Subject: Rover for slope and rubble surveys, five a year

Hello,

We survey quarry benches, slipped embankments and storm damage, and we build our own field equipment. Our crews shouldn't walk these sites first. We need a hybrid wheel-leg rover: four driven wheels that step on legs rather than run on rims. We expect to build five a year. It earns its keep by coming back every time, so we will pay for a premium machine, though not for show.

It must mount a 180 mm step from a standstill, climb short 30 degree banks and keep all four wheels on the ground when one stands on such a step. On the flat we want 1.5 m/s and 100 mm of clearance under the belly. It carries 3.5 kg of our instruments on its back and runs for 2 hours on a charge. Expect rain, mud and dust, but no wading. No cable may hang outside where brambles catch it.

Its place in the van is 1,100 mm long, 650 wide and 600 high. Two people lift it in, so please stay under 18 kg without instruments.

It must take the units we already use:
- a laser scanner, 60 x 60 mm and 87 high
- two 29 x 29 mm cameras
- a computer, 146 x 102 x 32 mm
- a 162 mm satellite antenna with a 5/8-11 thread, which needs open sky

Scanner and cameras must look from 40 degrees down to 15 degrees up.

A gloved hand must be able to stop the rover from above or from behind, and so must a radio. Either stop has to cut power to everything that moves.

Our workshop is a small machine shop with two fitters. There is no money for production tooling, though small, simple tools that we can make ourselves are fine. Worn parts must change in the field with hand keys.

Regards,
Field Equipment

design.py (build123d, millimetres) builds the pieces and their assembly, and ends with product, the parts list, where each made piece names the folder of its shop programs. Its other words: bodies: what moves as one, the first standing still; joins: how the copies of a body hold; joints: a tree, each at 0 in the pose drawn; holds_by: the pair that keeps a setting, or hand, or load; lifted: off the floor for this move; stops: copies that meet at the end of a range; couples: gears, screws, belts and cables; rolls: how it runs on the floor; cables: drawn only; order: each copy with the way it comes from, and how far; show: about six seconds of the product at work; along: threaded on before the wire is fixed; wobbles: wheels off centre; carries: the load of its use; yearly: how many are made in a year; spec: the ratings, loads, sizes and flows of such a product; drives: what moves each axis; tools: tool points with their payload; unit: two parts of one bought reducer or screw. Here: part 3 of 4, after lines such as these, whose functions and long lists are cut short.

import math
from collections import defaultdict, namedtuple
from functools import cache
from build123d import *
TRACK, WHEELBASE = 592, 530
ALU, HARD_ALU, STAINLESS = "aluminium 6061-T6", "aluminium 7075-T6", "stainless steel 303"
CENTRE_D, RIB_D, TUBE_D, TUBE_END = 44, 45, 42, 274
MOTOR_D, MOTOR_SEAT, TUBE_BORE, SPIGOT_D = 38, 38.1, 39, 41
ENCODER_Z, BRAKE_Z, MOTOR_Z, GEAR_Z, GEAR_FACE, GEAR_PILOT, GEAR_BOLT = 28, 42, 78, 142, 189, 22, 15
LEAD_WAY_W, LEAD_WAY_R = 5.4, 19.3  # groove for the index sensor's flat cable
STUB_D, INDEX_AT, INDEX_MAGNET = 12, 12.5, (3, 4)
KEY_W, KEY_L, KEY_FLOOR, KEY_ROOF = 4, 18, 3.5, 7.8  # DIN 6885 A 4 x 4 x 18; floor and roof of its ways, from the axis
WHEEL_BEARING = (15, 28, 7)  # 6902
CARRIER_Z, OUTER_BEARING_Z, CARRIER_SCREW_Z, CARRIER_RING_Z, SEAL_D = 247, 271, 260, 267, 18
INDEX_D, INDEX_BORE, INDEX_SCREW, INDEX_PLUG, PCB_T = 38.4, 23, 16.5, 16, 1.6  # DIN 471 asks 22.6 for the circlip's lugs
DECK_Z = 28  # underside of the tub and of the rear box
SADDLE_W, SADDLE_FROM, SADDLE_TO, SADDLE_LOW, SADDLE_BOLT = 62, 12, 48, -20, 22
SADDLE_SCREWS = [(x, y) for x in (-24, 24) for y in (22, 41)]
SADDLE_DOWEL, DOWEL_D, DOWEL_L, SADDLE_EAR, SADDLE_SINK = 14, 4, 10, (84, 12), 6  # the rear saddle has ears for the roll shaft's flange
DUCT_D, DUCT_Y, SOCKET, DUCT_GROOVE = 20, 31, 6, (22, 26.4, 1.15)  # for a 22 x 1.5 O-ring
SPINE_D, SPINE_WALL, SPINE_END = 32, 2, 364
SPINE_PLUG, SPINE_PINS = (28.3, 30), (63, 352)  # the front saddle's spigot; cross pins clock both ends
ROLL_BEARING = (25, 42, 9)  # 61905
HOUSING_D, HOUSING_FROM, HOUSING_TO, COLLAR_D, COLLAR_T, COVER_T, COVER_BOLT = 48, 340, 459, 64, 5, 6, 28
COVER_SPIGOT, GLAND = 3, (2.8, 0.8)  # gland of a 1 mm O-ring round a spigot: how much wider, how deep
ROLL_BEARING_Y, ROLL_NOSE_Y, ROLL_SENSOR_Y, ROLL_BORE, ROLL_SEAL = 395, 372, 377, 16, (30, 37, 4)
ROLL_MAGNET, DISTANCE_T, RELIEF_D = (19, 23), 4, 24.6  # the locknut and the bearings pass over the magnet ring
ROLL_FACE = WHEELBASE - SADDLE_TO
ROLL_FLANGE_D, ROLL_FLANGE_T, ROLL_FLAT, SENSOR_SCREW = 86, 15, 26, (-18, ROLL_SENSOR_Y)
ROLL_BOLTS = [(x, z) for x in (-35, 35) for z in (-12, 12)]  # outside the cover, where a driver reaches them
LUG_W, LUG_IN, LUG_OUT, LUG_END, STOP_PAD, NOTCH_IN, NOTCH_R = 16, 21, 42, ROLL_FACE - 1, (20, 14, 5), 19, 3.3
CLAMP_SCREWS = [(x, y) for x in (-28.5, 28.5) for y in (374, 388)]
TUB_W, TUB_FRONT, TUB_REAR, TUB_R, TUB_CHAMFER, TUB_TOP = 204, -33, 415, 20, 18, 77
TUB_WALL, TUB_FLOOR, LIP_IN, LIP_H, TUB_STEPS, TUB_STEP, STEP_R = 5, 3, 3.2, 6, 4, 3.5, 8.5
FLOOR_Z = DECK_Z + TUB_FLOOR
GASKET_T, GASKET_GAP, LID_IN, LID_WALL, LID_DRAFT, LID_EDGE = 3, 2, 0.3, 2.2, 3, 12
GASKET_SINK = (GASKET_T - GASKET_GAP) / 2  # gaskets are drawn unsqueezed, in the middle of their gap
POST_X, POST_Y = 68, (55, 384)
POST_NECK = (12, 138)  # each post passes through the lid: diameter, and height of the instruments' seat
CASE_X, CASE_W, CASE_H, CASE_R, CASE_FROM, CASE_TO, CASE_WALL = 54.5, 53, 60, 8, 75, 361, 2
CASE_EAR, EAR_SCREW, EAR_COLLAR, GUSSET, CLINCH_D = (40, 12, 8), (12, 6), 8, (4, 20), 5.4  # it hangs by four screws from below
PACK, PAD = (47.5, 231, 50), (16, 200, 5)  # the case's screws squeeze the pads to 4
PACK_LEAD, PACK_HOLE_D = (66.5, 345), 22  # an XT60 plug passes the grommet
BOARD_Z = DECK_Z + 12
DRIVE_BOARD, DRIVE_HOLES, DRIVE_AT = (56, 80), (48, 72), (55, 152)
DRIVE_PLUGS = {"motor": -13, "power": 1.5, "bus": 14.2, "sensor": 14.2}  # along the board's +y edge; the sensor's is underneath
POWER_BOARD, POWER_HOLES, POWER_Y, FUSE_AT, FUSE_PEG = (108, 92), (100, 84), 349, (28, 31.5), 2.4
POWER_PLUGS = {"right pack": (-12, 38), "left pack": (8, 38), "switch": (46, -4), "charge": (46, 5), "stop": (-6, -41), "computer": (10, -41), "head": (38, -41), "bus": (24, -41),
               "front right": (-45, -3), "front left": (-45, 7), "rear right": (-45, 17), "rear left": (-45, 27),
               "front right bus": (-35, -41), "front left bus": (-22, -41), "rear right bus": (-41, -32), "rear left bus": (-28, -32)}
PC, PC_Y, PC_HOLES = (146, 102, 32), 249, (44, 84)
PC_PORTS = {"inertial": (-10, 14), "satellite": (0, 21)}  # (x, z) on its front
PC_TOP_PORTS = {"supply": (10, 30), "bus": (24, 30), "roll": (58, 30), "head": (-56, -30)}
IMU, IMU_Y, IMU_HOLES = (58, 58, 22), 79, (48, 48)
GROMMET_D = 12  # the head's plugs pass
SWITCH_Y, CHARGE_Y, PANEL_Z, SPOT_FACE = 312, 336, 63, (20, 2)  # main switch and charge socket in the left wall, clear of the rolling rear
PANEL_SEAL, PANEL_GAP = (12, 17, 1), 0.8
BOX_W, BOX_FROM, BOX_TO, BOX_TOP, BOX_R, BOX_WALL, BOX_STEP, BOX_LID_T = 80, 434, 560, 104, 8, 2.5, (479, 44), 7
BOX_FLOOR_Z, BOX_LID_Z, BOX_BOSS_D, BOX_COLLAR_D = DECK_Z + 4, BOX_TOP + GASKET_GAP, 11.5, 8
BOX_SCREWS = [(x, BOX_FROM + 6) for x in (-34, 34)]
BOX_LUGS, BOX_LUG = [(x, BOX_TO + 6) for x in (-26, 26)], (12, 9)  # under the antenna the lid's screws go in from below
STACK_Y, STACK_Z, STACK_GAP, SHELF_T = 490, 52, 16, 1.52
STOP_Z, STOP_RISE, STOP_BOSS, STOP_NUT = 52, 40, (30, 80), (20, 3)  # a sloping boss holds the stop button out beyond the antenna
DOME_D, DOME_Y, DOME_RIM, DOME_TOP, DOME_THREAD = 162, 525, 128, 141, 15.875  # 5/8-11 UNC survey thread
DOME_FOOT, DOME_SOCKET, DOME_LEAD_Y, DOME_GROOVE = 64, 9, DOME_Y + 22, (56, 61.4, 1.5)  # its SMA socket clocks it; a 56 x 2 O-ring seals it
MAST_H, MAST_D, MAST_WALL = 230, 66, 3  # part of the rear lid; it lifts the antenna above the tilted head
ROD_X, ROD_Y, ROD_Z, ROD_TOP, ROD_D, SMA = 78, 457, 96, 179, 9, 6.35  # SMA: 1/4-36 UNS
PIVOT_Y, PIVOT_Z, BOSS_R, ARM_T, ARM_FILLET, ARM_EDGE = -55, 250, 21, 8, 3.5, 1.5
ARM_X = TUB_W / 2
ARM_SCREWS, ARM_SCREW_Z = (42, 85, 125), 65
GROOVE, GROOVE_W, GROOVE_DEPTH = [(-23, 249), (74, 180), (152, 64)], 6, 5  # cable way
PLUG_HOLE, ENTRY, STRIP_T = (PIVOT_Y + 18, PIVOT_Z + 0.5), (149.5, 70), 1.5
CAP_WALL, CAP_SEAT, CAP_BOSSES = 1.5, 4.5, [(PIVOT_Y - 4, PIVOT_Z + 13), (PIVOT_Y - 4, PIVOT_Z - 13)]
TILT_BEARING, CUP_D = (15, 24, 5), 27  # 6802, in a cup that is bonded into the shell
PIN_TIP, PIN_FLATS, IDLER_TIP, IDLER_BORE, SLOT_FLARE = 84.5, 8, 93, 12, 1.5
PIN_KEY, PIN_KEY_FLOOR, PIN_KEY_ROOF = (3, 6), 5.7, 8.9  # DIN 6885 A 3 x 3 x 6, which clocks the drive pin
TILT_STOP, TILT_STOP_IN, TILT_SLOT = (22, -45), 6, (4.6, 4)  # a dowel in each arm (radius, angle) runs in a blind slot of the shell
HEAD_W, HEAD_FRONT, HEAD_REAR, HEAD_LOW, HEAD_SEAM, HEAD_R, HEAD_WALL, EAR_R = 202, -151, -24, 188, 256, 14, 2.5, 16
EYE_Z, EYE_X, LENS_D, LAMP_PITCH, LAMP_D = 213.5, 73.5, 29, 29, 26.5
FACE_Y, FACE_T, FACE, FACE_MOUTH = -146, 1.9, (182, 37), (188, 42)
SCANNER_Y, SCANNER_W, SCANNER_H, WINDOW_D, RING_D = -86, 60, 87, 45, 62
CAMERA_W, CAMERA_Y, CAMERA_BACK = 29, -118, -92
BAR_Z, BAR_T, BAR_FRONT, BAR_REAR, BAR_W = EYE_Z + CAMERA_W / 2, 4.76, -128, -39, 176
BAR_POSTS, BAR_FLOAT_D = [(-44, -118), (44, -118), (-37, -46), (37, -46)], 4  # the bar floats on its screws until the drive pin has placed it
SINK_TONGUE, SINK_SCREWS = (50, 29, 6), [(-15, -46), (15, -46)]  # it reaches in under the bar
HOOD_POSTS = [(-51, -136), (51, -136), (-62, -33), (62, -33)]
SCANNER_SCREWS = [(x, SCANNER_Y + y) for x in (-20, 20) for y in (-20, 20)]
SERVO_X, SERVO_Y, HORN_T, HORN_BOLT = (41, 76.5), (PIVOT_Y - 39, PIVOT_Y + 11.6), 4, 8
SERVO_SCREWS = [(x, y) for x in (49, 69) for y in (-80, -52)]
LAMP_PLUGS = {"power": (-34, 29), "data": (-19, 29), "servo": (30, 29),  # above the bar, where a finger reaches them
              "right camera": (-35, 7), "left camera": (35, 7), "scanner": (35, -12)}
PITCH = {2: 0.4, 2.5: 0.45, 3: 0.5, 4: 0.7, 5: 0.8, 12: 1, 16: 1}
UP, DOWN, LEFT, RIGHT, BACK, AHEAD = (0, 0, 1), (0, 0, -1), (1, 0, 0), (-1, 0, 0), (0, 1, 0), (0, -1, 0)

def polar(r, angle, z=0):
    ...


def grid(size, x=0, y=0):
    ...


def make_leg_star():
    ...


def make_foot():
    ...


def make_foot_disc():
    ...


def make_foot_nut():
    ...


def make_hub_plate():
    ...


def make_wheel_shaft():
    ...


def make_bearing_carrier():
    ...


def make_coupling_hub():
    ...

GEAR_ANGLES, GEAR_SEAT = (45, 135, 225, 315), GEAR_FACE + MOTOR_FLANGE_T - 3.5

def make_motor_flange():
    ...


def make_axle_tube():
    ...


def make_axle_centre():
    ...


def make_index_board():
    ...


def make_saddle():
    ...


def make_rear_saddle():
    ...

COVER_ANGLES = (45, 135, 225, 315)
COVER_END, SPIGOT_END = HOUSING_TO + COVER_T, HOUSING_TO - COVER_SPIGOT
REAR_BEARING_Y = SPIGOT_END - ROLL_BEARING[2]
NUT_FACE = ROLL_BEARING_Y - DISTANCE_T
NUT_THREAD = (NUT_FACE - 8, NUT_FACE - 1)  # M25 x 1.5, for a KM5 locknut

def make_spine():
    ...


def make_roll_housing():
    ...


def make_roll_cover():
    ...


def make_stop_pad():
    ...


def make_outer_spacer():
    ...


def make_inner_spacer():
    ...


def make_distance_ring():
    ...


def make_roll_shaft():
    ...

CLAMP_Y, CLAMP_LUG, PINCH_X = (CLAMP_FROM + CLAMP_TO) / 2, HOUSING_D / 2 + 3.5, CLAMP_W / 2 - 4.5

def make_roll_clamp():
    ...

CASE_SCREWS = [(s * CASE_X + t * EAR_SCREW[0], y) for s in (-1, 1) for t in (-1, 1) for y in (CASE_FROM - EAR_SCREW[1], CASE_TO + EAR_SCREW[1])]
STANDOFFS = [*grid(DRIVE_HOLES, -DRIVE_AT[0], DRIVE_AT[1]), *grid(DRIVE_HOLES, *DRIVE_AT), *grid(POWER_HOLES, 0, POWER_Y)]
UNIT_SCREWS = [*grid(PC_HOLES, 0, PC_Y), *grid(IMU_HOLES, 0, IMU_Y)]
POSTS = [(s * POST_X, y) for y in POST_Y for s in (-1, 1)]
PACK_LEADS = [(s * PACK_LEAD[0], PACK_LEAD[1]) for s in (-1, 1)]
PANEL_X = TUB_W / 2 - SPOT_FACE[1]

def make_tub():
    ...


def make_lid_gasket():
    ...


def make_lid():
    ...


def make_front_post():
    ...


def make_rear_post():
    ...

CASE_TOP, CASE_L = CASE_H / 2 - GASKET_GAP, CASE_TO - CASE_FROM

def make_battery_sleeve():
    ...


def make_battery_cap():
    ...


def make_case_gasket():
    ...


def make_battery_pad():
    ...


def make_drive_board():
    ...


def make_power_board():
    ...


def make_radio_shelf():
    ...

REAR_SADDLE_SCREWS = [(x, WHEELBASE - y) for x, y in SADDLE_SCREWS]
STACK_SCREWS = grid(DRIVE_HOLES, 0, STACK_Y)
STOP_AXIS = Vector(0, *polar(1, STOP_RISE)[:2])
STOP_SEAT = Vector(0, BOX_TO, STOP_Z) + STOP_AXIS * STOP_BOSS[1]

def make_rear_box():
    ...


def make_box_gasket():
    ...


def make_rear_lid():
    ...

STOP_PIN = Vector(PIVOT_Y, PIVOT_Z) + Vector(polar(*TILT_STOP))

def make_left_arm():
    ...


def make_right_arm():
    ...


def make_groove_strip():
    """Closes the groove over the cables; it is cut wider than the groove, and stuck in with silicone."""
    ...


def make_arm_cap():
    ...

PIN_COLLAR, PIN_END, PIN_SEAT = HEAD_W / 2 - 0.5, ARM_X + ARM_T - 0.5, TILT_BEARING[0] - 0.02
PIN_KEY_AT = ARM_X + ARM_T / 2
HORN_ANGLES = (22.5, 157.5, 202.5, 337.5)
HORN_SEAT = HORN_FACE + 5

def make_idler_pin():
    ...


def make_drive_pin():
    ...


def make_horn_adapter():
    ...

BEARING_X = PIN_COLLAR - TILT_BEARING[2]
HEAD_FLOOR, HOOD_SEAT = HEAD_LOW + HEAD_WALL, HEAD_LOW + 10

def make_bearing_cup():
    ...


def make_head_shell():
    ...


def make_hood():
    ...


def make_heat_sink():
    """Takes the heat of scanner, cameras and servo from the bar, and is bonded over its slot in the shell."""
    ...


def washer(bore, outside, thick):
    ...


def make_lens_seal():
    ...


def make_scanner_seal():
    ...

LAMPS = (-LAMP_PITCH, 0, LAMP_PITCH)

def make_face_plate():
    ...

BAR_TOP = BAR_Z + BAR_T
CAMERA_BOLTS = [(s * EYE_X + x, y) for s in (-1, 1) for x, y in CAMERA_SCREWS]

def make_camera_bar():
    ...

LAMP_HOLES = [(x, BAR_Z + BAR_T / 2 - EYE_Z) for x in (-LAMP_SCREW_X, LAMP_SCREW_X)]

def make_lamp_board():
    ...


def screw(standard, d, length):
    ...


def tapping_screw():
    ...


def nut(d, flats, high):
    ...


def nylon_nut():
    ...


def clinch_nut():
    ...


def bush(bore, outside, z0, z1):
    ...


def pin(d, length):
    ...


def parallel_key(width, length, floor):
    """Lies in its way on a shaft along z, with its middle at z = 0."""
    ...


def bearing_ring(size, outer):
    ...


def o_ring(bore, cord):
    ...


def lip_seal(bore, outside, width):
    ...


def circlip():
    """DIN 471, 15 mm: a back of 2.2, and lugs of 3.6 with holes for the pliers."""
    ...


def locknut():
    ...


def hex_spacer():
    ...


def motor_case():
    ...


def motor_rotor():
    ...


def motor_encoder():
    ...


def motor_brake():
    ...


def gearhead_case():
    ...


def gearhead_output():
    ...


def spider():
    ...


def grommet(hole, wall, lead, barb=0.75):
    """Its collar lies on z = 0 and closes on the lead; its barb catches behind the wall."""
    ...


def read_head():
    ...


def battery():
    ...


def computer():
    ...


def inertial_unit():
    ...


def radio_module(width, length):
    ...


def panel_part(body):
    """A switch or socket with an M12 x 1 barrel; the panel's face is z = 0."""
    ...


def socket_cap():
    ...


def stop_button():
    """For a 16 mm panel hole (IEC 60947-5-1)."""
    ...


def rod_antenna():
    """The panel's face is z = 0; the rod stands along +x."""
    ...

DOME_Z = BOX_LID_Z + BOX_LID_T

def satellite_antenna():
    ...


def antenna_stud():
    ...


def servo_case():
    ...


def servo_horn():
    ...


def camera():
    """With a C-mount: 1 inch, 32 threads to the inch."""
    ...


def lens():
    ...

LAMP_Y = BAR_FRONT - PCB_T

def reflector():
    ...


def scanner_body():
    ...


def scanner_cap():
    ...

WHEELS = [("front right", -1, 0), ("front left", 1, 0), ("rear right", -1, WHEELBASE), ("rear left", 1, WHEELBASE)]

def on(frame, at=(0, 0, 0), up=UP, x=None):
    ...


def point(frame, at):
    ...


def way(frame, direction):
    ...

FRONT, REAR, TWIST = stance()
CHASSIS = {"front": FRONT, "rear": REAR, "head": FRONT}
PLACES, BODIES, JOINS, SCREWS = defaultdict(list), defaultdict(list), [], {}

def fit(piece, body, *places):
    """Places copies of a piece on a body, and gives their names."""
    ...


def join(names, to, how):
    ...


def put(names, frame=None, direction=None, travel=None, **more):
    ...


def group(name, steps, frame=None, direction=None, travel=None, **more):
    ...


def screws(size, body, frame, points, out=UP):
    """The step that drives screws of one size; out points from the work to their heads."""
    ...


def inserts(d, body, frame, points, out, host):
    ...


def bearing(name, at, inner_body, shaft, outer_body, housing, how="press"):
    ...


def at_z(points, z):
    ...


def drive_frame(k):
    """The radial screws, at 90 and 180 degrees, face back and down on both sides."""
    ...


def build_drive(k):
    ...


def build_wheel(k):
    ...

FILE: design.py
def build_axle(body):
    frame = FRONT if body == "front" else REAR * Pos(0, WHEELBASE, 0) * Rot(0, 0, 180)
    first = 0 if body == "front" else 2
    centre = fit("Axle centre", body, on(frame, up=LEFT, x=BACK))
    dowels = join(fit("Dowel 4x10", body, *[on(frame, (x, (CENTRE_D - DOWEL_L) / 2, 0), BACK) for x in (-SADDLE_DOWEL, SADDLE_DOWEL)]), centre, "press")
    saddle, length, seat = ("Saddle", 35, SADDLE_TO) if body == "front" else ("Rear saddle", 30, SADDLE_TO - SADDLE_SINK)
    return [put(centre), put(dowels, frame, BACK, 12), *build_drive(first), *build_drive(first + 1), put(fit(saddle, body, frame), frame, BACK, 20),
            screws(("ISO4762", 5, length), body, frame, [(x, seat, 0) for x in (-SADDLE_BOLT, SADDLE_BOLT)], BACK),
            put(fit("Saddle O-ring", body, frame * Pos(0, DUCT_Y, DECK_Z - DUCT_GROOVE[2] / 2)), frame, UP, 10)]


def build_roll_joint():
    """The joint is put together on the bench, and bolted to the rear saddle as a whole."""
    fixed, turning = on(FRONT, up=BACK, x=UP), on(REAR, up=BACK, x=UP)
    shaft, housing, cover = fit("Roll shaft", "rear", turning), fit("Roll housing", "front", fixed), fit("Roll cover", "front", fixed)
    closed = [put(cover), put(join(fit("Roll seal", "front", fixed * Pos(0, 0, COVER_END - ROLL_SEAL[2])), cover, "press"), fixed, UP, 10),
              *[put(join(fit("Stop pad", "front", on(fixed, (-LUG_IN - STOP_PAD[0] / 2, out[1] * LUG_W / 2, LUG_END - STOP_PAD[1] / 2), out, LEFT)), cover, "glue"), fixed, out, 10) for out in (BACK, AHEAD)],
              put(fit("Cover O-ring", "front", fixed * Pos(0, 0, HOUSING_TO - GLAND[1] / 2)), fixed, DOWN, 10)]
    steps = [put(shaft), *group("roll cover", closed, fixed, DOWN, 115),
             put(bearing("Roll bearing", fixed * Pos(0, 0, REAR_BEARING_Y), "rear", shaft, "front", None), fixed, DOWN, 95),
             put(fit("Inner spacer", "rear", turning), fixed, DOWN, 85), put(fit("Outer spacer", "front", fixed), fixed, DOWN, 85),
             put(bearing("Roll bearing", fixed * Pos(0, 0, ROLL_BEARING_Y), "rear", shaft, "front", None), fixed, DOWN, 40),
             put(fit("Distance ring", "rear", turning), fixed, DOWN, 30), put(fit("Locknut", "rear", turning * Pos(0, 0, NUT_FACE)), fixed, DOWN, 25),
             put(join(fit("Roll magnet ring", "rear", turning), shaft, "glue"), fixed, DOWN, 15),
             put(housing, fixed, DOWN, 95),
             screws(("ISO4762", 3, 10), "front", fixed, [polar(COVER_BOLT, a, HOUSING_TO - COLLAR_T) for a in COVER_ANGLES], DOWN)]
    return [*group("roll joint", steps, turning, DOWN, 15),
            screws(("ISO4762", 5, 25), "rear", REAR, [(x, ROLL_FACE - ROLL_FLANGE_T, z) for x, z in ROLL_BOLTS], AHEAD),
            put(join(fit("Roll clamp", "front", FRONT), housing, "clamp"), fixed, DOWN, 60)]


def cross_pins(name, y, r, host):
    """From above and from below, flush with a round of that radius."""
    return [put(join(fit(name, "front", on(FRONT, (0, y, side * r), (0, 0, -side))), host, "press"), FRONT, (0, 0, side), 14) for side in (1, -1)]


def build_tub():
    tub = fit("Tub", "front", FRONT)
    steps = [put(tub), put(join(fit("Standoff", "front", *[FRONT * Pos(p) for p in at_z(STANDOFFS, DECK_Z)]), tub, "press"), FRONT, DOWN, 15),
             put(join(fit("Clinch nut", "front", *[FRONT * Pos(p) for p in at_z(CASE_SCREWS, FLOOR_Z)]), tub, "press"), FRONT, UP, 10),
             put(join(fit("Floor grommet", "front", *[FRONT * Pos(p) for p in at_z(PACK_LEADS, FLOOR_Z)]), tub, "snap"), FRONT, UP, 10),
             put(join(fit("Wall grommet", "front", on(FRONT, (TUB_WALL - ARM_X, *ENTRY), LEFT)), tub, "snap"), FRONT, LEFT, 10)]
    for name, y in (("Main switch", SWITCH_Y), ("Charge socket", CHARGE_Y)):
        panel = on(FRONT, (PANEL_X + PANEL_GAP, y, PANEL_Z), LEFT, BACK)
        steps += [put(fit("Panel seal", "front", panel * Pos(0, 0, -(PANEL_GAP + PANEL_SEAL[2]) / 2)), FRONT, LEFT, 10), put(fit(name, "front", panel), FRONT, LEFT, 26),
                  put(fit("Panel nut", "front", on(FRONT, (TUB_W / 2 - TUB_WALL, y, PANEL_Z), RIGHT, UP)), FRONT, RIGHT, 22)]
    return steps + [put(fit("Socket cap", "front", panel), FRONT, LEFT, 15),
                    put(fit("Computer", "front", FRONT * Pos(0, PC_Y, FLOOR_Z)) + fit("Inertial unit", "front", FRONT * Pos(0, IMU_Y, FLOOR_Z)), FRONT, UP, 60),
                    screws(("ISO10642", 3, 8), "front", FRONT, at_z(UNIT_SCREWS, DECK_Z), DOWN)]


def build_battery(side):
    middle = FRONT * Pos(side * CASE_X, (CASE_FROM + CASE_TO) / 2, DECK_Z - CASE_H / 2)
    name, sleeve = "left" if side > 0 else "right", fit("Battery sleeve", "front", middle)
    steps = [put(sleeve)]
    for turn in (0, 180):
        end = middle * Rot(0, 0, turn) * Pos(0, -CASE_L / 2, 0)
        steps += [put(join(fit("Battery cap", "front", end), sleeve, "glue"), end, AHEAD, 12)]
    pack = fit("Battery pack", "front", middle * Pos(0, 0, (CASE_WALL - PACK[2]) / 2))
    padded = [put(pack), *[put(join(fit("Battery pad", "front", middle * Pos(0, 0, z)), pack, "glue"), FRONT, out, 10) for z, out in ((CASE_H / 2 - PAD[2], UP), (CASE_WALL - CASE_H / 2, DOWN))]]
    steps += [put(join(fit("Case gasket", "front", middle * Pos(0, 0, CASE_TOP - GASKET_SINK)), sleeve, "glue"), FRONT, UP, 10), *group(name + " pack", padded, FRONT, UP, 70)]
    return group(name + " battery", steps, FRONT, DOWN, 70)


def drive_board_frames():
    return [FRONT * Pos(s * DRIVE_AT[0], DRIVE_AT[1], BOARD_Z) * Rot(0, 0, 180) for s in (-1, 1)] + [REAR * Pos(0, STACK_Y, STACK_Z + k * (STACK_GAP + PCB_T)) for k in (0, 1)]


SHELF_Z = STACK_Z + 2 * (STACK_GAP + PCB_T)
MODULE_Z = SHELF_Z + SHELF_T
RECEIVER_Y, RADIO_AT = STACK_Y + 12, (10, STACK_Y - 24)


def build_rear_box():
    box, shelf = fit("Rear box", "rear", REAR), fit("Radio shelf", "rear", REAR * Pos(0, STACK_Y, SHELF_Z))
    stop = on(REAR, STOP_SEAT, STOP_AXIS, LEFT)
    steps = group("rear box", [put(box), inserts(3, "rear", REAR, at_z(STACK_SCREWS, STACK_Z) + at_z(BOX_SCREWS, BOX_TOP), UP, box),
                               put(join(fit("Stop button nut", "rear", stop * Pos(0, 0, -STOP_NUT[1])), box, "glue"), stop, UP, 10), put(fit("Stop button", "rear", stop), stop, UP, 25)], REAR, UP, 30)
    steps += [screws(("ISO7380", 5, 12), "rear", REAR, at_z(REAR_SADDLE_SCREWS, BOX_FLOOR_Z))]
    for frame in drive_board_frames()[2:]:
        steps += [put(fit("Drive board", "rear", frame), REAR, UP, 60), put(fit("Hex spacer", "rear", *[frame * Pos(p) for p in at_z(grid(DRIVE_HOLES), PCB_T)]), REAR, UP, 60)]
    modules = (fit("Satellite receiver", "rear", REAR * Pos(0, RECEIVER_Y, MODULE_Z)) + fit("Radio stop", "rear", REAR * Pos(-RADIO_AT[0], RADIO_AT[1], MODULE_Z))
               + fit("Radio link", "rear", REAR * Pos(*RADIO_AT, MODULE_Z)))
    steps += [put(shelf, REAR, UP, 25), screws(("ISO7380", 3, 6), "rear", REAR, at_z(STACK_SCREWS, MODULE_Z)), put(join(modules, shelf, "glue"), REAR, UP, 25)]
    for out in (RIGHT, LEFT):
        steps += [put(fit("Rod antenna", "rear", on(REAR, (out[0] * BOX_W / 2, ROD_Y, ROD_Z), out, UP)), REAR, out, 12),
                  put(fit("Antenna nut", "rear", on(REAR, (out[0] * (BOX_W / 2 - BOX_WALL), ROD_Y, ROD_Z), (-out[0], 0, 0), UP)), path=[way(REAR, (-7 * out[0], 0, 0)), way(REAR, (0, 0, 30))])]
    lid = fit("Rear lid", "rear", REAR)
    # The antenna is bolted to the lid's mast on the bench, with its lead already on; the lead's other end is plugged in before the lid is closed
    fitted = [put(lid), inserts(3, "rear", REAR, at_z(BOX_LUGS, BOX_TOP), DOWN, lid), put(fit("Antenna O-ring", "rear", REAR * Pos(0, DOME_Y, DOME_Z + MAST_H - DOME_GROOVE[2] / 2)), REAR, UP, 10),
              put(fit("Satellite antenna", "rear", REAR * Pos(0, DOME_Y, MAST_H)), REAR, UP, 20), put(fit("Antenna stud", "rear", REAR * Pos(0, DOME_Y, BOX_LID_Z + MAST_H - 3)), REAR, DOWN, MAST_H + 27)]
    steps += [put(fit("Box gasket", "rear", REAR * Pos(0, 0, BOX_TOP - GASKET_SINK)), REAR, UP, 10), *group("rear lid", fitted, REAR, UP, 90),
              screws(("ISO7380", 3, 14), "rear", REAR, at_z(BOX_SCREWS, DOME_Z)), screws(("ISO7380", 3, 14), "rear", REAR, at_z(BOX_LUGS, BOX_TOP - BOX_LUG[1]), DOWN)]
    return steps


TILT_PINS = []


def build_head():
    shell, hood = fit("Head shell", "head", FRONT), fit("Hood", "head", FRONT)
    pivot = on(FRONT, (0, PIVOT_Y, PIVOT_Z), LEFT, BACK)  # the adapter's slot stands upright, so the bar is lowered over the pin
    lamp_board = fit("Lamp board", "head", on(FRONT, (0, BAR_FRONT, EYE_Z), AHEAD, LEFT))
    servo = [put(fit("Tilt servo", "head", FRONT) + fit("Servo horn", "front", pivot)), put(fit("Horn adapter", "front", pivot), FRONT, LEFT, 10),
             screws(("ISO4762", 2, 8), "front", pivot, [polar(HORN_BOLT, a, HORN_SEAT) for a in HORN_ANGLES])]
    bar = [put(fit("Camera bar", "head", FRONT)), *group("servo", servo, FRONT, UP, 20), screws(("ISO4762", 2.5, 8), "head", FRONT, at_z(SERVO_SCREWS, BAR_Z), DOWN),
           put(fit("Camera", "head", *[FRONT * Pos(x, 0, 0) for x in (-EYE_X, EYE_X)]), FRONT, DOWN, 20),
           put(fit("Scanner", "head", FRONT * Pos(0, SCANNER_Y, 0)) + fit("Scanner cap", "head", FRONT * Pos(0, SCANNER_Y, 0)), FRONT, DOWN, 40),
           screws(("ISO7380", 3, 8), "head", FRONT, at_z(CAMERA_BOLTS + SCANNER_SCREWS, BAR_TOP)),
           put(lamp_board, FRONT, AHEAD, 10), screws(("ISO4762", 2, 6), "head", FRONT, [(x, LAMP_Y, EYE_Z + z) for x, z in LAMP_HOLES], AHEAD),
           put(join(fit("Reflector", "head", *[on(FRONT, (x, LAMP_Y, EYE_Z), AHEAD) for x in LAMPS]), lamp_board, "glue"), FRONT, AHEAD, 10)]
    plate = join(fit("Face plate", "head", on(FRONT, (0, FACE_Y + FACE_T, EYE_Z), AHEAD, LEFT)), shell, "glue")
    glazed = [put(plate), put(join(fit("Lamp glass", "head", *[on(FRONT, (x, FACE_Y + FACE_T, EYE_Z), AHEAD) for x in LAMPS]), plate, "glue"), FRONT, AHEAD, 10),
              put(join(fit("Lens seal", "head", *[on(FRONT, (x, FACE_Y + FACE_T, EYE_Z), BACK) for x in (-EYE_X, EYE_X)]), plate, "glue"), FRONT, BACK, 10)]
    steps = [put(shell), inserts(3, "head", FRONT, at_z(BAR_POSTS, BAR_Z), UP, shell), *group("face", glazed, FRONT, AHEAD, 15),
             put(join(fit("Heat sink", "head", FRONT), shell, "glue"), FRONT, BACK, 35)]
    for name, pin_name, out in (("Left arm", "Drive pin", LEFT), ("Right arm", "Idler pin", RIGHT)):
        frame = on(FRONT, (0, PIVOT_Y, PIVOT_Z), out, BACK)
        arm = fit(name, "front", FRONT)
        pivot_pin = join(fit(pin_name, "front", frame), arm, "press")
        cup = join(fit("Bearing cup", "head", frame), shell, "glue")
        steps += [put(cup, FRONT, out, 10), put(bearing("Tilt bearing", frame * Pos(0, 0, BEARING_X), "front", None, "head", cup, "glue"), FRONT, out, 10)]
        if out == LEFT:
            fitted = group("drive pin", [put(pivot_pin), put(join(fit("Pin key", "front", frame * Pos(0, 0, PIN_KEY_AT)), pivot_pin, "glue"), frame, LEFT, 10)], frame, DOWN, 12)
        else:  # the head's two cables are threaded with their plugs on, and the split liner goes round them
            fitted = [put(pivot_pin, frame, DOWN, 12), put(join(fit("Cable liner", "front", frame * Pos(0, 0, PIN_END)), pivot_pin, "snap"), frame, UP, 20),
                      put(join(fit("Groove strip", "front", on(FRONT, (-ARM_X - STRIP_T, 0, 0), LEFT, BACK)), arm, "glue"), FRONT, LEFT, 10)]
        TILT_PINS.extend(join(fit("Dowel 4x10", "front", on(FRONT, (out[0] * (ARM_X + TILT_STOP_IN), STOP_PIN.X, STOP_PIN.Y), (-out[0], 0, 0))), arm, "glue"))
        cap_screws = fit("Tapping screw", "front", *[on(FRONT, (out[0] * (ARM_X + CAP_SEAT), y, z), (-out[0], 0, 0)) for y, z in CAP_BOSSES])
        steps += group(name.lower(), [put(arm), *fitted, put(TILT_PINS[-1:], frame, DOWN, 12),
                                      put(fit("Arm cap", "front", on(FRONT, (out[0] * (ARM_X + ARM_T), PIVOT_Y, PIVOT_Z), out, BACK)), FRONT, out, 10),
                                      put(cap_screws, frame, DOWN, 15)], FRONT, out, 30)
    # With both arms on and the head open, the bar is lowered and screwed tight where the drive pin has placed it; then the arm's cables are plugged in
    steps += [*group("camera bar", bar, FRONT, UP, 130), screws(("ISO7380", 3, 10), "head", FRONT, at_z(BAR_POSTS + SINK_SCREWS, BAR_TOP)),
              put(join(fit("Scanner seal", "head", FRONT * Pos(0, SCANNER_Y, HEAD_LOW + 0.5)), shell, "glue"), FRONT, DOWN, 55),
              put(fit("Lens", "head", *[on(FRONT, (x, CAMERA_Y - 4, EYE_Z), AHEAD) for x in (-EYE_X, EYE_X)]), FRONT, AHEAD, 40),
              *group("hood", [put(hood), inserts(3, "head", FRONT, at_z(HOOD_POSTS, HOOD_SEAT), DOWN, hood)], FRONT, UP, 90),
              screws(("ISO7380", 3, 8), "head", FRONT, at_z(HOOD_POSTS, HOOD_SEAT - 3), DOWN)]
    steps = group("head", steps, FRONT, UP, 250)
    return steps + [screws(("ISO10642", 4, 16), "front", FRONT, [(out[0] * (ARM_X + ARM_T), y, ARM_SCREW_Z) for y in ARM_SCREWS], out) for out in (LEFT, RIGHT)]


def build_lid():
    lid = fit("Lid", "front", FRONT)
    steps = [put(lid)]
    for x, y in POSTS:
        post = join(fit("Front post" if y == POST_Y[0] else "Rear post", "front", FRONT * Pos(x, y, 0)), lid, "glue")
        steps += [put(post, FRONT, DOWN, 60), inserts(4, "front", FRONT, [(x, y, FLOOR_Z)], DOWN, post), inserts(4, "front", FRONT, [(x, y, POST_NECK[1])], UP, post)]
    return [*group("lid", steps, path=[way(FRONT, (0, 0, 65)), way(FRONT, (0, 33, 0)), way(FRONT, (0, 0, 160))]), screws(("ISO7380", 4, 8), "front", FRONT, at_z(POSTS, DECK_Z), DOWN)]


def build_rover():
    steps = build_axle("front")
    spine = fit("Spine", "front", on(FRONT, up=BACK, x=UP))
    steps += [put(spine, FRONT, BACK, 35), *cross_pins("Dowel 4x6", SPINE_PINS[0], SPINE_D / 2, ["Saddle-1"]),
              *group("rear axle", [*build_axle("rear"), *build_roll_joint()], FRONT, BACK, 30), *cross_pins("Dowel 4x10", SPINE_PINS[1], HOUSING_D / 2, ["Roll housing-1"])]
    join(["Saddle-1", "Roll housing-1"], spine, "glue")
    steps += [*group("tub", build_tub(), FRONT, UP, 30), screws(("ISO7380", 5, 12), "front", FRONT, at_z(SADDLE_SCREWS, FLOOR_Z)),
              screws(("ISO4762", 4, 10), "front", FRONT, at_z(CLAMP_SCREWS, FLOOR_Z)), screws(("ISO4762", 4, 35), "front", FRONT, [(PINCH_X, CLAMP_Y, -CLAMP_LUG)], DOWN),
              put(fit("Roll read head", "front", FRONT * Pos(0, ROLL_SENSOR_Y, 0)), FRONT, UP, 75), screws(("ISO4762", 3, 12), "front", FRONT, [(*SENSOR_SCREW, FLOOR_Z + 3)]),
              *build_battery(-1), *build_battery(1), screws(("ISO7380", 4, 16), "front", FRONT, at_z(CASE_SCREWS, DECK_Z - GASKET_GAP - CASE_EAR[2]), DOWN),
              put(fit("Drive board", "front", *drive_board_frames()[:2]) + fit("Power board", "front", FRONT * Pos(0, POWER_Y, BOARD_Z)), FRONT, UP, 50),
              screws(("ISO7380", 3, 6), "front", FRONT, at_z(STANDOFFS, BOARD_Z + PCB_T)),
              put(fit("Lid gasket", "front", FRONT * Pos(0, 0, TUB_TOP - GASKET_SINK)), FRONT, UP, 15)]
    return steps + build_head() + build_lid() + build_rear_box() + [step for k in range(4) for step in build_wheel(k)]


ORDER = build_rover()

# ---------------------------------------------------------------- cables
def run(body, d, *bends):
    """Points and headings of a cable that runs straight between these corners, bent at 3.1 diameters."""
    corner, frame, out = [Vector(p) for p in bends], CHASSIS[body], []
    mark = lambda at, heading: out.append([body, point(frame, at), way(frame, heading)])
    mark(corner[0], (corner[1] - corner[0]).normalized())
    for before, here, after in zip(corner, corner[1:], corner[2:]):
        a, b, r = (here - before).normalized(), (after - here).normalized(), 3.1 * d
        half = math.radians(a.get_angle(b)) / 2
        mark(here - a * r * math.tan(half), a)
        mark(here + (b - a).normalized() * r * (1 / math.cos(half) - 1), (a + b).normalized())
        mark(here + b * r * math.tan(half), b)
    mark(corner[-1], (corner[-1] - corner[-2]).normalized())
    return out


def cable(d, finish, *legs):
    """legs: (body, corner, corner, ...), one for each body that the cable crosses."""
    return {"d": d, "finish": finish, "through": [p for body, *bends in legs for p in run(body, d, *bends)]}


POWER_WIRE, SIGNAL_WIRE = "red plastic", "black plastic"
MOUTHS = {"motor": (0, 4.2), "power": (0, 4.2), "bus": (1.5, 3.8), "sensor": (1.5, -2.2)}  # a drive board's plugs: depth from its edge, height over its underside
STACK_EDGE = STACK_Y + DRIVE_BOARD[1] / 2
REAR_DUCT_Y = WHEELBASE - DUCT_Y


def rise(name, z):
    """Out of a plug of the power board, and up to z."""
    x, y = POWER_PLUGS[name]
    return [(x, POWER_Y + y, BOARD_Z + PCB_T + 1), (x, POWER_Y + y, z)]


def port(name, y):
    """Out of a socket on the computer's front, and on to y."""
    x, z = PC_PORTS[name]
    return [(x, at, FLOOR_Z + z) for at in (PC_Y - PC[1] / 2, y)]


def top_port(name, z):
    x, y = PC_TOP_PORTS[name]
    return [(x, PC_Y + y, at) for at in (FLOOR_Z + PC[2], z)]


def front_plug(side, name, y):
    x, (deep, high) = side * DRIVE_AT[0] - DRIVE_PLUGS[name], MOUTHS[name]
    return [(x, at, BOARD_Z + high) for at in (y, DRIVE_AT[1] - DRIVE_BOARD[1] / 2 + deep)]


def over_and_in(side, name, z, y=88):
    turn, end = front_plug(side, name, y)
    return [(*turn[:2], z), turn, end]


def rear_plug(level, name, x0, y0, z0, x1=None):
    """From the hole in the rear box's floor, back under the boards at z0 to x1, and up into a plug."""
    x, y, z = DRIVE_PLUGS[name], STACK_EDGE + 15 + 7.5 * level, STACK_Z + level * (STACK_GAP + PCB_T) + MOUTHS[name][1]
    return [(x0, y0, z0), (x if x1 is None else x1, y, z0), (x, y, z), (x, STACK_EDGE - MOUTHS[name][0], z)]


def through_spine(x, z, dy, start, end):
    """Down the front saddle, along the spine and the roll shaft, and up the rear saddle."""
    return ("front", *start, (x, DUCT_Y + dy, start[-1][2]), (x, DUCT_Y + dy, z), (x, SPINE_END - 20, z)), ("rear", (x, ROLL_NOSE_Y + 20, z), (x, REAR_DUCT_Y - dy, z), *end)


def up_the_arm(dz, start, end):
    """Through the tub's wall, up the right arm's groove, round under the cap and in through the idler pin."""
    x, arc = -ARM_X - GROOVE_DEPTH + 1.8, Edge.make_three_point_arc(*[(y, z, 0) for y, z in GROOVE])
    beside = lambda t: arc @ t + Vector(-(arc % t).Y, (arc % t).X) * dz
    foot = min((k / 200 for k in range(200)), key=lambda t: (arc @ t - Vector(ENTRY)).length)
    path = [beside(foot * (1 - k / 10)) for k in range(10)]
    y, z = path[0].X, path[0].Y
    cap = -ARM_X - ARM_T - 6
    return (("front", *start, (start[-1][0], y + 40, start[-1][2]), (-65, y, z), (x, y, z), *[(x, p.X, p.Y) for p in path[1:]], (x, GROOVE[0][0] - 1, GROOVE[0][1] + dz), (cap, PIVOT_Y + 15, PIVOT_Z + dz),
             (cap, PIVOT_Y, PIVOT_Z + dz), (-ARM_X, PIVOT_Y, PIVOT_Z + dz)), ("head", (-80, PIVOT_Y, PIVOT_Z + dz), *end))


def lay_cables():
    cables = []
    for k, (wheel, side, y) in enumerate(WHEELS):
        level = k - 2
        for name, d, finish, x, z, dy in (("motor", 4, POWER_WIRE, 4.8, -2, -2.5), ("sensor", 2.5, SIGNAL_WIRE, 1.5, 3, -6)):
            axle = [(side * ENCODER_Z, y, z), (side * x, y, z)]
            if y:
                floor, x1 = {"motor": ((35, 4), (40, None)), "sensor": ((33.6, 24), (37, 19))}[name][level]
                cables.append(cable(d, finish, ("rear", *axle, (side * x, REAR_DUCT_Y - dy, z), *rear_plug(level, name, side * x, REAR_DUCT_Y - dy, floor, x1))))
            else:
                top = BOARD_Z + MOUTHS[name][1] + 4
                cables.append(cable(d, finish, ("front", *axle, (side * x, DUCT_Y + dy, z), (side * x, DUCT_Y + dy, top), (side * 38, DUCT_Y + dy, top), *front_plug(side, name, 90))))
        # Every drive board has a fused motor-rail cable and a bus cable of its own from the power board
        high = 74 + 5 * k
        if y:
            cables += [cable(4.2, POWER_WIRE, *through_spine(side * 4.6, 0, 2.2, rise(wheel, high), rear_plug(level, "power", side * 4.6, REAR_DUCT_Y - 2.2, *((35, 18), (44, None))[level]))),
                       cable(2.5, SIGNAL_WIRE, *through_spine(side * 2.2, 4.5, 6, rise(wheel + " bus", high + 9), rear_plug(level, "bus", side * 2.2, REAR_DUCT_Y - 6, (39, 47)[level], 10)))]
        else:
            cables += [cable(4.2, POWER_WIRE, ("front", *rise(wheel, high), *over_and_in(side, "power", high))),
                       cable(2.5, SIGNAL_WIRE, ("front", *rise(wheel + " bus", high - 4), *over_and_in(side, "bus", high - 4, 98)))]
        body, r = "rear" if y else "front", LEAD_WAY_R - 0.15
        local = CHASSIS[body].inverse() * drive_frame(k)
        flat = [(INDEX_PLUG, 0, CARRIER_Z - PCB_T), (INDEX_PLUG, 0, CARRIER_Z - 12), (r, 0, CARRIER_Z - 20), (r, 0, BRAKE_Z - 5), (16, 0, BRAKE_Z - 5)]
        cables.append(cable(0.2, "#c8822d plastic", (body, *[point(local, p) for p in flat])))
    for side, name in ((-1, "right"), (1, "left")):
        for pole, finish in ((1, POWER_WIRE), (-1, SIGNAL_WIRE)):
            x, y, z, high = side * PACK_LEAD[0] + 2.5 * pole, PACK_LEAD[1] + 3, DECK_Z - CASE_H / 2, 99 + 2.5 * pole * side
            plug = [(px + 3.6 * pole, py, pz) for px, py, pz in rise(name + " pack", high)]
            cables.append(cable(4.5, finish, ("front", (x, (CASE_FROM + CASE_TO + PACK[1]) / 2, z), (x, y, z), (x, y, high), *plug[::-1])))
    for name, y in (("switch", SWITCH_Y), ("charge", CHARGE_Y)):
        cables.append(cable(3, POWER_WIRE, ("front", *rise(name, PANEL_Z), (POWER_PLUGS[name][0] + 18, y, PANEL_Z), (PANEL_X + PANEL_GAP - 22, y, PANEL_Z))))
    module_top, aside = MODULE_Z + 4, POWER_BOARD[0] / 2 + 4
    contacts, mouth = STOP_SEAT - STOP_AXIS * 22, Vector(0, BOX_TO, STOP_Z) - STOP_AXIS * 3
    cables += [
        cable(3, POWER_WIRE, ("front", *rise("computer", 80), *top_port("supply", 80)[::-1])),
        cable(2.5, SIGNAL_WIRE, ("front", *rise("bus", 78), *top_port("bus", 78)[::-1])),
        cable(2, SIGNAL_WIRE, ("front", *port("inertial", IMU_Y + IMU[1] / 2))),
        cable(2, SIGNAL_WIRE, ("front", (7, CLAMP_Y, FLOOR_Z + 1.5), (aside, CLAMP_Y, FLOOR_Z + 1.5), (aside, CLAMP_Y, 78), *top_port("roll", 78)[::-1])),
        cable(2.5, SIGNAL_WIRE, *through_spine(0, 1, 2.5, rise("stop", 103), [(0, REAR_DUCT_Y - 2.5, 49), (0, 540, 49), mouth, contacts])),
        cable(2.5, SIGNAL_WIRE, *through_spine(0, -3, -1, [*port("satellite", 160), (0, 125, 57)], [(0, REAR_DUCT_Y + 1, 48), (-21, 545, 48), (-21, 545, module_top), (-12, RECEIVER_Y + 20, module_top)])),
        cable(1.5, SIGNAL_WIRE, ("rear", contacts + Vector(3, 0, 0), mouth + Vector(3, 0, 3), (8, 554, 102), (-10, 500, 102), (-10, RADIO_AT[1] + 5, 102), (-10, RADIO_AT[1] + 5, MODULE_Z + 8))),
        cable(1.5, SIGNAL_WIRE, ("rear", (10, RECEIVER_Y - 10, MODULE_Z + 8), (10, RECEIVER_Y - 10, 102), (10, RADIO_AT[1] + 5, 102), (10, RADIO_AT[1] + 5, MODULE_Z + 8))),
        cable(2, SIGNAL_WIRE, ("rear", (0, DOME_LEAD_Y, BOX_LID_Z + MAST_H - 6), (0, DOME_LEAD_Y, module_top), (0, RECEIVER_Y + 20, module_top))),
        *[cable(1.2, SIGNAL_WIRE, ("rear", (s * (RADIO_AT[0] + 9), ROD_Y + 4, ROD_Z - 1), (s * 23, ROD_Y + 4, ROD_Z - 1), (s * 28, ROD_Y, ROD_Z), (s * (BOX_W / 2 - 8), ROD_Y, ROD_Z))) for s in (-1, 1)]]
    lamp_plug = lambda name, y: [(LAMP_PLUGS[name][0], at, EYE_Z + LAMP_PLUGS[name][1]) for at in (y, BAR_FRONT)]
    over_the_bar = lambda name, dz: [(LAMP_PLUGS[name][0], PIVOT_Y, PIVOT_Z + dz), *lamp_plug(name, -105)]
    servo_z, scanner_z, camera_z = [EYE_Z + LAMP_PLUGS[name][1] for name in ("servo", "scanner", "left camera")]
    cables += [cable(3, POWER_WIRE, *up_the_arm(1.3, rise("head", 107), over_the_bar("power", 1.3))),
               cable(2.5, SIGNAL_WIRE, *up_the_arm(-1.6, top_port("head", 79), over_the_bar("data", -1.6))),
               cable(2.5, SIGNAL_WIRE, ("head", *lamp_plug("scanner", -110)[::-1], (52, -100, scanner_z), (52, SCANNER_Y + 4, scanner_z), (SCANNER_W / 2, SCANNER_Y + 4, scanner_z))),
               cable(3, SIGNAL_WIRE, ("head", *lamp_plug("servo", -75)[::-1], (SERVO_X[0], -75, servo_z))),
               *[cable(2.5, SIGNAL_WIRE, ("head", *lamp_plug(name + " camera", -78)[::-1], (s * EYE_X, -78, camera_z), (s * EYE_X, CAMERA_BACK, camera_z))) for s, name in ((-1, "right"), (1, "left"))]]
    return cables


if __name__ == "__main__":
    assembly = Compound(children=[
        *[at * make_axle_centre() for at in PLACES["Axle centre"]],  # Axle centre
        *[at * make_motor_flange() for at in PLACES["Motor flange"]],  # Motor flange
        *[at * make_coupling_hub() for at in PLACES["Coupling hub"]],  # Coupling hub
        *[at * make_bearing_carrier() for at in PLACES["Bearing carrier"]],  # Bearing carrier
        *[at * make_wheel_shaft() for at in PLACES["Wheel shaft"]],  # Wheel shaft
        *[at * make_index_board() for at in PLACES["Index board"]],  # Index board
        *[at * make_axle_tube() for at in PLACES["Axle tube"]],  # Axle tube
        *[at * make_saddle() for at in PLACES["Saddle"]],  # Saddle
        *[at * make_rear_saddle() for at in PLACES["Rear saddle"]],  # Rear saddle
        *[at * make_spine() for at in PLACES["Spine"]],  # Spine
        *[at * make_roll_shaft() for at in PLACES["Roll shaft"]],  # Roll shaft
        *[at * make_roll_housing() for at in PLACES["Roll housing"]],  # Roll housing
        *[at * make_roll_cover() for at in PLACES["Roll cover"]],  # Roll cover
        *[at * make_stop_pad() for at in PLACES["Stop pad"]],  # Stop pad
        *[at * make_inner_spacer() for at in PLACES["Inner spacer"]],  # Inner spacer
        *[at * make_outer_spacer() for at in PLACES["Outer spacer"]],  # Outer spacer
        *[at * make_distance_ring() for at in PLACES["Distance ring"]],  # Distance ring
        *[at * make_roll_clamp() for at in PLACES["Roll clamp"]],  # Roll clamp
        *[at * make_tub() for at in PLACES["Tub"]],  # Tub
        *[at * make_battery_pad() for at in PLACES["Battery pad"]],  # Battery pad
        *[at * make_battery_sleeve() for at in PLACES["Battery sleeve"]],  # Battery sleeve
        *[at * make_battery_cap() for at in PLACES["Battery cap"]],  # Battery cap
        *[at * make_case_gasket() for at in PLACES["Case gasket"]],  # Case gasket
        *[at * make_drive_board() for at in PLACES["Drive board"]],  # Drive board
        *[at * make_power_board() for at in PLACES["Power board"]],  # Power board
        *[at * make_lid_gasket() for at in PLACES["Lid gasket"]],  # Lid gasket
        *[at * make_head_shell() for at in PLACES["Head shell"]],  # Head shell
        *[at * make_hood() for at in PLACES["Hood"]],  # Hood
        *[at * make_heat_sink() for at in PLACES["Heat sink"]],  # Heat sink
        *[at * make_lens_seal() for at in PLACES["Lens seal"]],  # Lens seal
        *[at * make_scanner_seal() for at in PLACES["Scanner seal"]],  # Scanner seal
        *[at * make_lamp_board() for at in PLACES["Lamp board"]],  # Lamp board
        *[at * make_horn_adapter() for at in PLACES["Horn adapter"]],  # Horn adapter
        *[at * make_camera_bar() for at in PLACES["Camera bar"]],  # Camera bar
        *[at * make_face_plate() for at in PLACES["Face plate"]],  # Face plate
        *[at * make_left_arm() for at in PLACES["Left arm"]],  # Left arm
        *[at * make_drive_pin() for at in PLACES["Drive pin"]],  # Drive pin
        *[at * make_bearing_cup() for at in PLACES["Bearing cup"]],  # Bearing cup
        *[at * make_arm_cap() for at in PLACES["Arm cap"]],  # Arm cap
        *[at * make_right_arm() for at in PLACES["Right arm"]],  # Right arm
        *[at * make_idler_pin() for at in PLACES["Idler pin"]],  # Idler pin
        *[at * make_groove_strip() for at in PLACES["Groove strip"]],  # Groove strip
        *[at * make_lid() for at in PLACES["Lid"]],  # Lid
        *[at * make_front_post() for at in PLACES["Front post"]],  # Front post
        *[at * make_rear_post() for at in PLACES["Rear post"]],  # Rear post
        *[at * make_rear_box() for at in PLACES["Rear box"]],  # Rear box
        *[at * make_radio_shelf() for at in PLACES["Radio shelf"]],  # Radio shelf
        *[at * make_rear_lid() for at in PLACES["Rear lid"]],  # Rear lid
        *[at * make_box_gasket() for at in PLACES["Box gasket"]],  # Box gasket
        *[at * make_foot() for at in PLACES["Foot"]],  # Foot
        *[at * make_leg_star() for at in PLACES["Leg star"]],  # Leg star
        *[at * make_foot_disc() for at in PLACES["Foot disc"]],  # Foot disc
        *[at * make_foot_nut() for at in PLACES["Foot nut"]],  # Foot nut
        *[at * make_hub_plate() for at in PLACES["Hub plate"]],  # Hub plate
        *[at * motor_case() for at in PLACES["Motor stator"]],  # Motor stator
        *[at * motor_rotor() for at in PLACES["Motor rotor"]],  # Motor rotor
        *[at * motor_encoder() for at in PLACES["Motor encoder"]],  # Motor encoder
        *[at * motor_brake() for at in PLACES["Motor brake"]],  # Motor brake
        *[at * gearhead_case() for at in PLACES["Gearhead case"]],  # Gearhead case
        *[at * gearhead_output() for at in PLACES["Gearhead output"]],  # Gearhead output
        *[at * parallel_key(KEY_W, KEY_L, KEY_FLOOR) for at in PLACES["Key"]],  # Key
        *[at * parallel_key(*PIN_KEY, PIN_KEY_FLOOR) for at in PLACES["Pin key"]],  # Pin key
        *[at * spider() for at in PLACES["Coupling spider"]],  # Coupling spider
        *[at * pin(3, 16) for at in PLACES["Dowel"]],  # Dowel
        *[at * pin(DOWEL_D, 6) for at in PLACES["Dowel 4x6"]],  # Dowel 4x6
        *[at * pin(DOWEL_D, DOWEL_L) for at in PLACES["Dowel 4x10"]],  # Dowel 4x10
        *[at * pin(*INDEX_MAGNET) for at in PLACES["Index magnet"]],  # Index magnet
        *[at * bearing_ring(WHEEL_BEARING, False) for at in PLACES["Wheel bearing inner ring"]],  # Wheel bearing inner ring
        *[at * bearing_ring(WHEEL_BEARING, True) for at in PLACES["Wheel bearing outer ring"]],  # Wheel bearing outer ring
        *[at * lip_seal(SEAL_D, WHEEL_BEARING[1], 4) for at in PLACES["Wheel seal"]],  # Wheel seal
        *[at * circlip() for at in PLACES["Circlip"]],  # Circlip
        *[at * o_ring(36, 1.5) for at in PLACES["Carrier O-ring"]],  # Carrier O-ring
        *[at * o_ring(SPIGOT_D, 1) for at in PLACES["Flange O-ring"]],  # Flange O-ring
        *[at * nylon_nut() for at in PLACES["Lock nut M4"]],  # Lock nut M4
        *[at * o_ring(DUCT_GROOVE[0], 1.5) for at in PLACES["Saddle O-ring"]],  # Saddle O-ring
        *[at * lip_seal(*ROLL_SEAL) for at in PLACES["Roll seal"]],  # Roll seal
        *[at * o_ring(ROLL_BEARING[1], 1) for at in PLACES["Cover O-ring"]],  # Cover O-ring
        *[at * bearing_ring(ROLL_BEARING, False) for at in PLACES["Roll bearing inner ring"]],  # Roll bearing inner ring
        *[at * bearing_ring(ROLL_BEARING, True) for at in PLACES["Roll bearing outer ring"]],  # Roll bearing outer ring
        *[at * locknut() for at in PLACES["Locknut"]],  # Locknut
        *[at * bush(ROLL_MAGNET[0] + 0.06, ROLL_MAGNET[1], ROLL_SENSOR_Y - 3, NUT_THREAD[0]) for at in PLACES["Roll magnet ring"]],  # Roll magnet ring
        *[at * bush(3, 4.2, 0, BOARD_Z - DECK_Z) for at in PLACES["Standoff"]],  # Standoff
        *[at * clinch_nut() for at in PLACES["Clinch nut"]],  # Clinch nut
        *[at * grommet(PACK_HOLE_D, TUB_FLOOR, PACK_HOLE_D - 4) for at in PLACES["Floor grommet"]],  # Floor grommet
        *[at * grommet(GROMMET_D, TUB_WALL, 5.5) for at in PLACES["Wall grommet"]],  # Wall grommet
        *[at * computer() for at in PLACES["Computer"]],  # Computer
        *[at * inertial_unit() for at in PLACES["Inertial unit"]],  # Inertial unit
        *[at * panel_part(9) for at in PLACES["Main switch"]],  # Main switch
        *[at * panel_part(12) for at in PLACES["Charge socket"]],  # Charge socket
        *[at * socket_cap() for at in PLACES["Socket cap"]],  # Socket cap
        *[at * washer(*PANEL_SEAL) for at in PLACES["Panel seal"]],  # Panel seal
        *[at * nut(12, 14, 3) for at in PLACES["Panel nut"]],  # Panel nut
        *[at * read_head() for at in PLACES["Roll read head"]],  # Roll read head
        *[at * battery() for at in PLACES["Battery pack"]],  # Battery pack
        *[at * servo_case() for at in PLACES["Tilt servo"]],  # Tilt servo
        *[at * servo_horn() for at in PLACES["Servo horn"]],  # Servo horn
        *[at * camera() for at in PLACES["Camera"]],  # Camera
        *[at * scanner_body() for at in PLACES["Scanner"]],  # Scanner
        *[at * scanner_cap() for at in PLACES["Scanner cap"]],  # Scanner cap
        *[at * reflector() for at in PLACES["Reflector"]],  # Reflector
        *[at * bush(0, LAMP_D, 0, 2) for at in PLACES["Lamp glass"]],  # Lamp glass
        *[at * bush(3, 4, -6, 0) for at in PLACES["Insert M3"]],  # Insert M3
        *[at * lens() for at in PLACES["Lens"]],  # Lens
        *[at * bearing_ring(TILT_BEARING, False) for at in PLACES["Tilt bearing inner ring"]],  # Tilt bearing inner ring
        *[at * bearing_ring(TILT_BEARING, True) for at in PLACES["Tilt bearing outer ring"]],  # Tilt bearing outer ring
        *[at * tapping_screw() for at in PLACES["Tapping screw"]],  # Tapping screw
        *[at * grommet(IDLER_BORE, PIN_END - IDLER_TIP, IDLER_BORE - 2, 0.4) for at in PLACES["Cable liner"]],  # Cable liner
        *[at * bush(4, 5, -6, 0) for at in PLACES["Insert M4"]],  # Insert M4
        *[at * hex_spacer() for at in PLACES["Hex spacer"]],  # Hex spacer
        *[at * radio_module(40, 40) for at in PLACES["Satellite receiver"]],  # Satellite receiver
        *[at * radio_module(18, 26) for at in PLACES["Radio stop"]],  # Radio stop
        *[at * radio_module(18, 26) for at in PLACES["Radio link"]],  # Radio link
        *[at * stop_button() for at in PLACES["Stop button"]],  # Stop button
        *[at * bush(16, STOP_NUT[0], 0, STOP_NUT[1]) for at in PLACES["Stop button nut"]],  # Stop button nut
        *[at * rod_antenna() for at in PLACES["Rod antenna"]],  # Rod antenna
        *[at * nut(SMA, 8, 2) for at in PLACES["Antenna nut"]],  # Antenna nut
        *[at * antenna_stud() for at in PLACES["Antenna stud"]],  # Antenna stud
        *[at * o_ring(DOME_GROOVE[0], 2) for at in PLACES["Antenna O-ring"]],  # Antenna O-ring
        *[at * satellite_antenna() for at in PLACES["Satellite antenna"]],  # Satellite antenna
        *[at * screw("ISO7380", 3, 10) for at in PLACES["Button screw M3x10"]],  # Button screw M3x10
        *[at * screw("ISO7380", 3, 14) for at in PLACES["Button screw M3x14"]],  # Button screw M3x14
        *[at * screw("ISO7380", 3, 6) for at in PLACES["Button screw M3x6"]],  # Button screw M3x6
        *[at * screw("ISO7380", 3, 8) for at in PLACES["Button screw M3x8"]],  # Button screw M3x8
        *[at * screw("ISO7380", 4, 16) for at in PLACES["Button screw M4x16"]],  # Button screw M4x16
        *[at * screw("ISO7380", 4, 8) for at in PLACES["Button screw M4x8"]],  # Button screw M4x8
        *[at * screw("ISO7380", 5, 12) for at in PLACES["Button screw M5x12"]],  # Button screw M5x12
        *[at * screw("ISO4762", 2.5, 8) for at in PLACES["Cap screw M2.5x8"]],  # Cap screw M2.5x8
        *[at * screw("ISO4762", 2, 6) for at in PLACES["Cap screw M2x6"]],  # Cap screw M2x6
        *[at * screw("ISO4762", 2, 8) for at in PLACES["Cap screw M2x8"]],  # Cap screw M2x8
        *[at * screw("ISO4762", 3, 10) for at in PLACES["Cap screw M3x10"]],  # Cap screw M3x10
        *[at * screw("ISO4762", 3, 12) for at in PLACES["Cap screw M3x12"]],  # Cap screw M3x12
        *[at * screw("ISO4762", 4, 10) for at in PLACES["Cap screw M4x10"]],  # Cap screw M4x10
        *[at * screw("ISO4762", 4, 12) for at in PLACES["Cap screw M4x12"]],  # Cap screw M4x12
        *[at * screw("ISO4762", 4, 35) for at in PLACES["Cap screw M4x35"]],  # Cap screw M4x35
        *[at * screw("ISO4762", 5, 35) for at in PLACES["Cap screw M5x35"]],  # Cap screw M5x35
        *[at * screw("ISO4762", 5, 25) for at in PLACES["Cap screw M5x25"]],  # Cap screw M5x25
        *[at * screw("ISO4762", 5, 30) for at in PLACES["Cap screw M5x30"]],  # Cap screw M5x30
        *[at * screw("ISO10642", 3, 16) for at in PLACES["Countersunk screw M3x16"]],  # Countersunk screw M3x16
        *[at * screw("ISO10642", 3, 8) for at in PLACES["Countersunk screw M3x8"]],  # Countersunk screw M3x8
        *[at * screw("ISO10642", 4, 16) for at in PLACES["Countersunk screw M4x16"]],  # Countersunk screw M4x16
        *[at * screw("ISO10642", 4, 8) for at in PLACES["Countersunk screw M4x8"]],  # Countersunk screw M4x8
        *[at * screw("ISO4026", 4, 6) for at in PLACES["Set screw M4x6"]],  # Set screw M4x6
    ])

# ---------------------------------------------------------------- product
def made(material, finish, *names, **more):
    return {name: {"folder": name.lower().replace(" ", "_"), "material": material, "finish": finish, **more} for name in names}


def bought(what, finish, grams, *threads, **more):
    return {"bought": what, "finish": finish, "grams": grams, **({"threads": list(threads)} if threads else {}), **more}


def thread(d, start, along, length, male=False, pitch=None):
    return {"male": male, "d": d, "pitch": pitch or PITCH[d], "from": list(start), "to": list(Vector(start) + Vector(along) * length)}


CREAM = "#e9e6d8 paint"
GEARMOTOR = "brushed DC motor 24 V 80 W, 38 mm, with planetary gearbox 66:1 for 20 Nm peak, power-off brake 0.4 Nm 8 W and encoder"
SERVO = "bus servo 12 V, 3.1 Nm stall, 193:1, with position sensor"
SCANNER = "laser scanner 270 degrees 30 m, 12 V 8 W"
ROLL_BALLS = "ball bearing 61905-2RS 25 x 42 x 9"
BRIGHT = ("Cap screw M4x12", "Button screw M5x12", "Countersunk screw M4x16")  # at the axles' flanges, the hubs and the arms
PIECES = {
    **made("acetal (POM)", "#26272b plastic", "Leg star"),
    **made("rubber NR", "#2e2e31 rubber", "Foot"),
    **made(ALU, "black anodised aluminium", "Foot disc", "Foot nut", "Hub plate", "Heat sink"),
    **made(ALU, "aluminium", "Axle tube", "Axle centre", "Bearing carrier", "Motor flange", "Saddle", "Rear saddle", "Spine", "Roll housing", "Roll cover",
           "Outer spacer", "Inner spacer", "Distance ring", "Roll clamp", "Tub", "Horn adapter", "Camera bar", "Bearing cup"),
    **made(HARD_ALU, "aluminium", "Coupling hub"),
    **made(HARD_ALU, "aluminium", "Roll shaft", threads=[thread(ROLL_BEARING[0], (0, 0, NUT_THREAD[0]), UP, NUT_THREAD[1] - NUT_THREAD[0], True, 1.5)]),
    **made(STAINLESS, "stainless steel", "Wheel shaft", "Drive pin", "Idler pin"),
    **made(ALU, "#d9d4c3 paint", "Left arm", "Right arm"),
    **made("aluminium 5052-H32", "aluminium", "Face plate", "Radio shelf"),
    **made("ASA", "#a9adb3 paint", "Lid"),
    **made("PA12", CREAM, "Head shell", "Hood", "Arm cap"),
    **made("PA12", "white plastic", "Rear box", "Rear lid", "Front post", "Rear post"),
    **made("PA12", "#4b4c4e paint", "Battery sleeve"),
    **made("PA12", "#2a2b30 paint", "Battery cap"),
    **made("rubber NBR", "black rubber", "Stop pad"),
    **made("rubber EPDM", "grey rubber", "Groove strip"),
    **made("rubber EPDM", "black rubber", "Lens seal"),
    **made("foam", "grey foam", "Lid gasket", "Box gasket", "Case gasket", "Scanner seal", "Battery pad"),  # closed-cell EPDM foam
    **made("FR4", "green", "Drive board", "Power board", "Index board", "Lamp board"),
    "Motor stator": bought(GEARMOTOR, "blackened steel", 280),
    "Motor rotor": bought(GEARMOTOR, "copper", 110),
    "Motor encoder": bought(GEARMOTOR, "black plastic", 15),
    "Motor brake": bought(GEARMOTOR, "blackened steel", 110),
    "Gearhead case": bought(GEARMOTOR, "steel", 140, *[thread(3, polar(GEAR_BOLT, a, GEAR_FACE), DOWN, 7) for a in GEAR_ANGLES]),
    "Gearhead output": bought(GEARMOTOR, "steel", 120),
    "Coupling spider": bought("jaw coupling spider 30 mm, polyurethane 64 Shore D, 16 Nm, 32 Nm peak", "green rubber", 5, material="TPU"),
    "Wheel bearing inner ring": {"bought": "BEARING 6902"}, "Wheel bearing outer ring": {"bought": "BEARING 6902"},
    "Tilt bearing inner ring": {"bought": "BEARING 6802"}, "Tilt bearing outer ring": {"bought": "BEARING 6802"},
    "Roll bearing inner ring": bought(ROLL_BALLS, "steel", 14), "Roll bearing outer ring": bought(ROLL_BALLS, "steel", 28),
    "Wheel seal": bought("shaft lip seal 18 x 28 x 4", "black rubber", 3, material="rubber NBR"),
    "Roll seal": bought("shaft lip seal 30 x 37 x 4", "black rubber", 3, material="rubber NBR"),
    "Carrier O-ring": {"bought": "ORING 36x1.5"}, "Flange O-ring": {"bought": "ORING 41x1"}, "Cover O-ring": {"bought": "ORING 42x1"}, "Saddle O-ring": {"bought": "ORING 22x1.5"},
    "Circlip": bought("circlip DIN 471 15 x 1, stainless", "stainless steel", 0.7, material="stainless spring steel 301", flexible=True),
    "Key": bought("parallel key DIN 6885 A 4 x 4 x 18", "steel", 2.2, material="steel C45"),
    "Pin key": bought("parallel key DIN 6885 A 3 x 3 x 6", "steel", 0.4, material="steel C45"),
    "Dowel 4x6": {"bought": "ISO2338 4x6"}, "Dowel 4x10": {"bought": "ISO2338 4x10"}, "Antenna O-ring": {"bought": "ORING 56x2"},
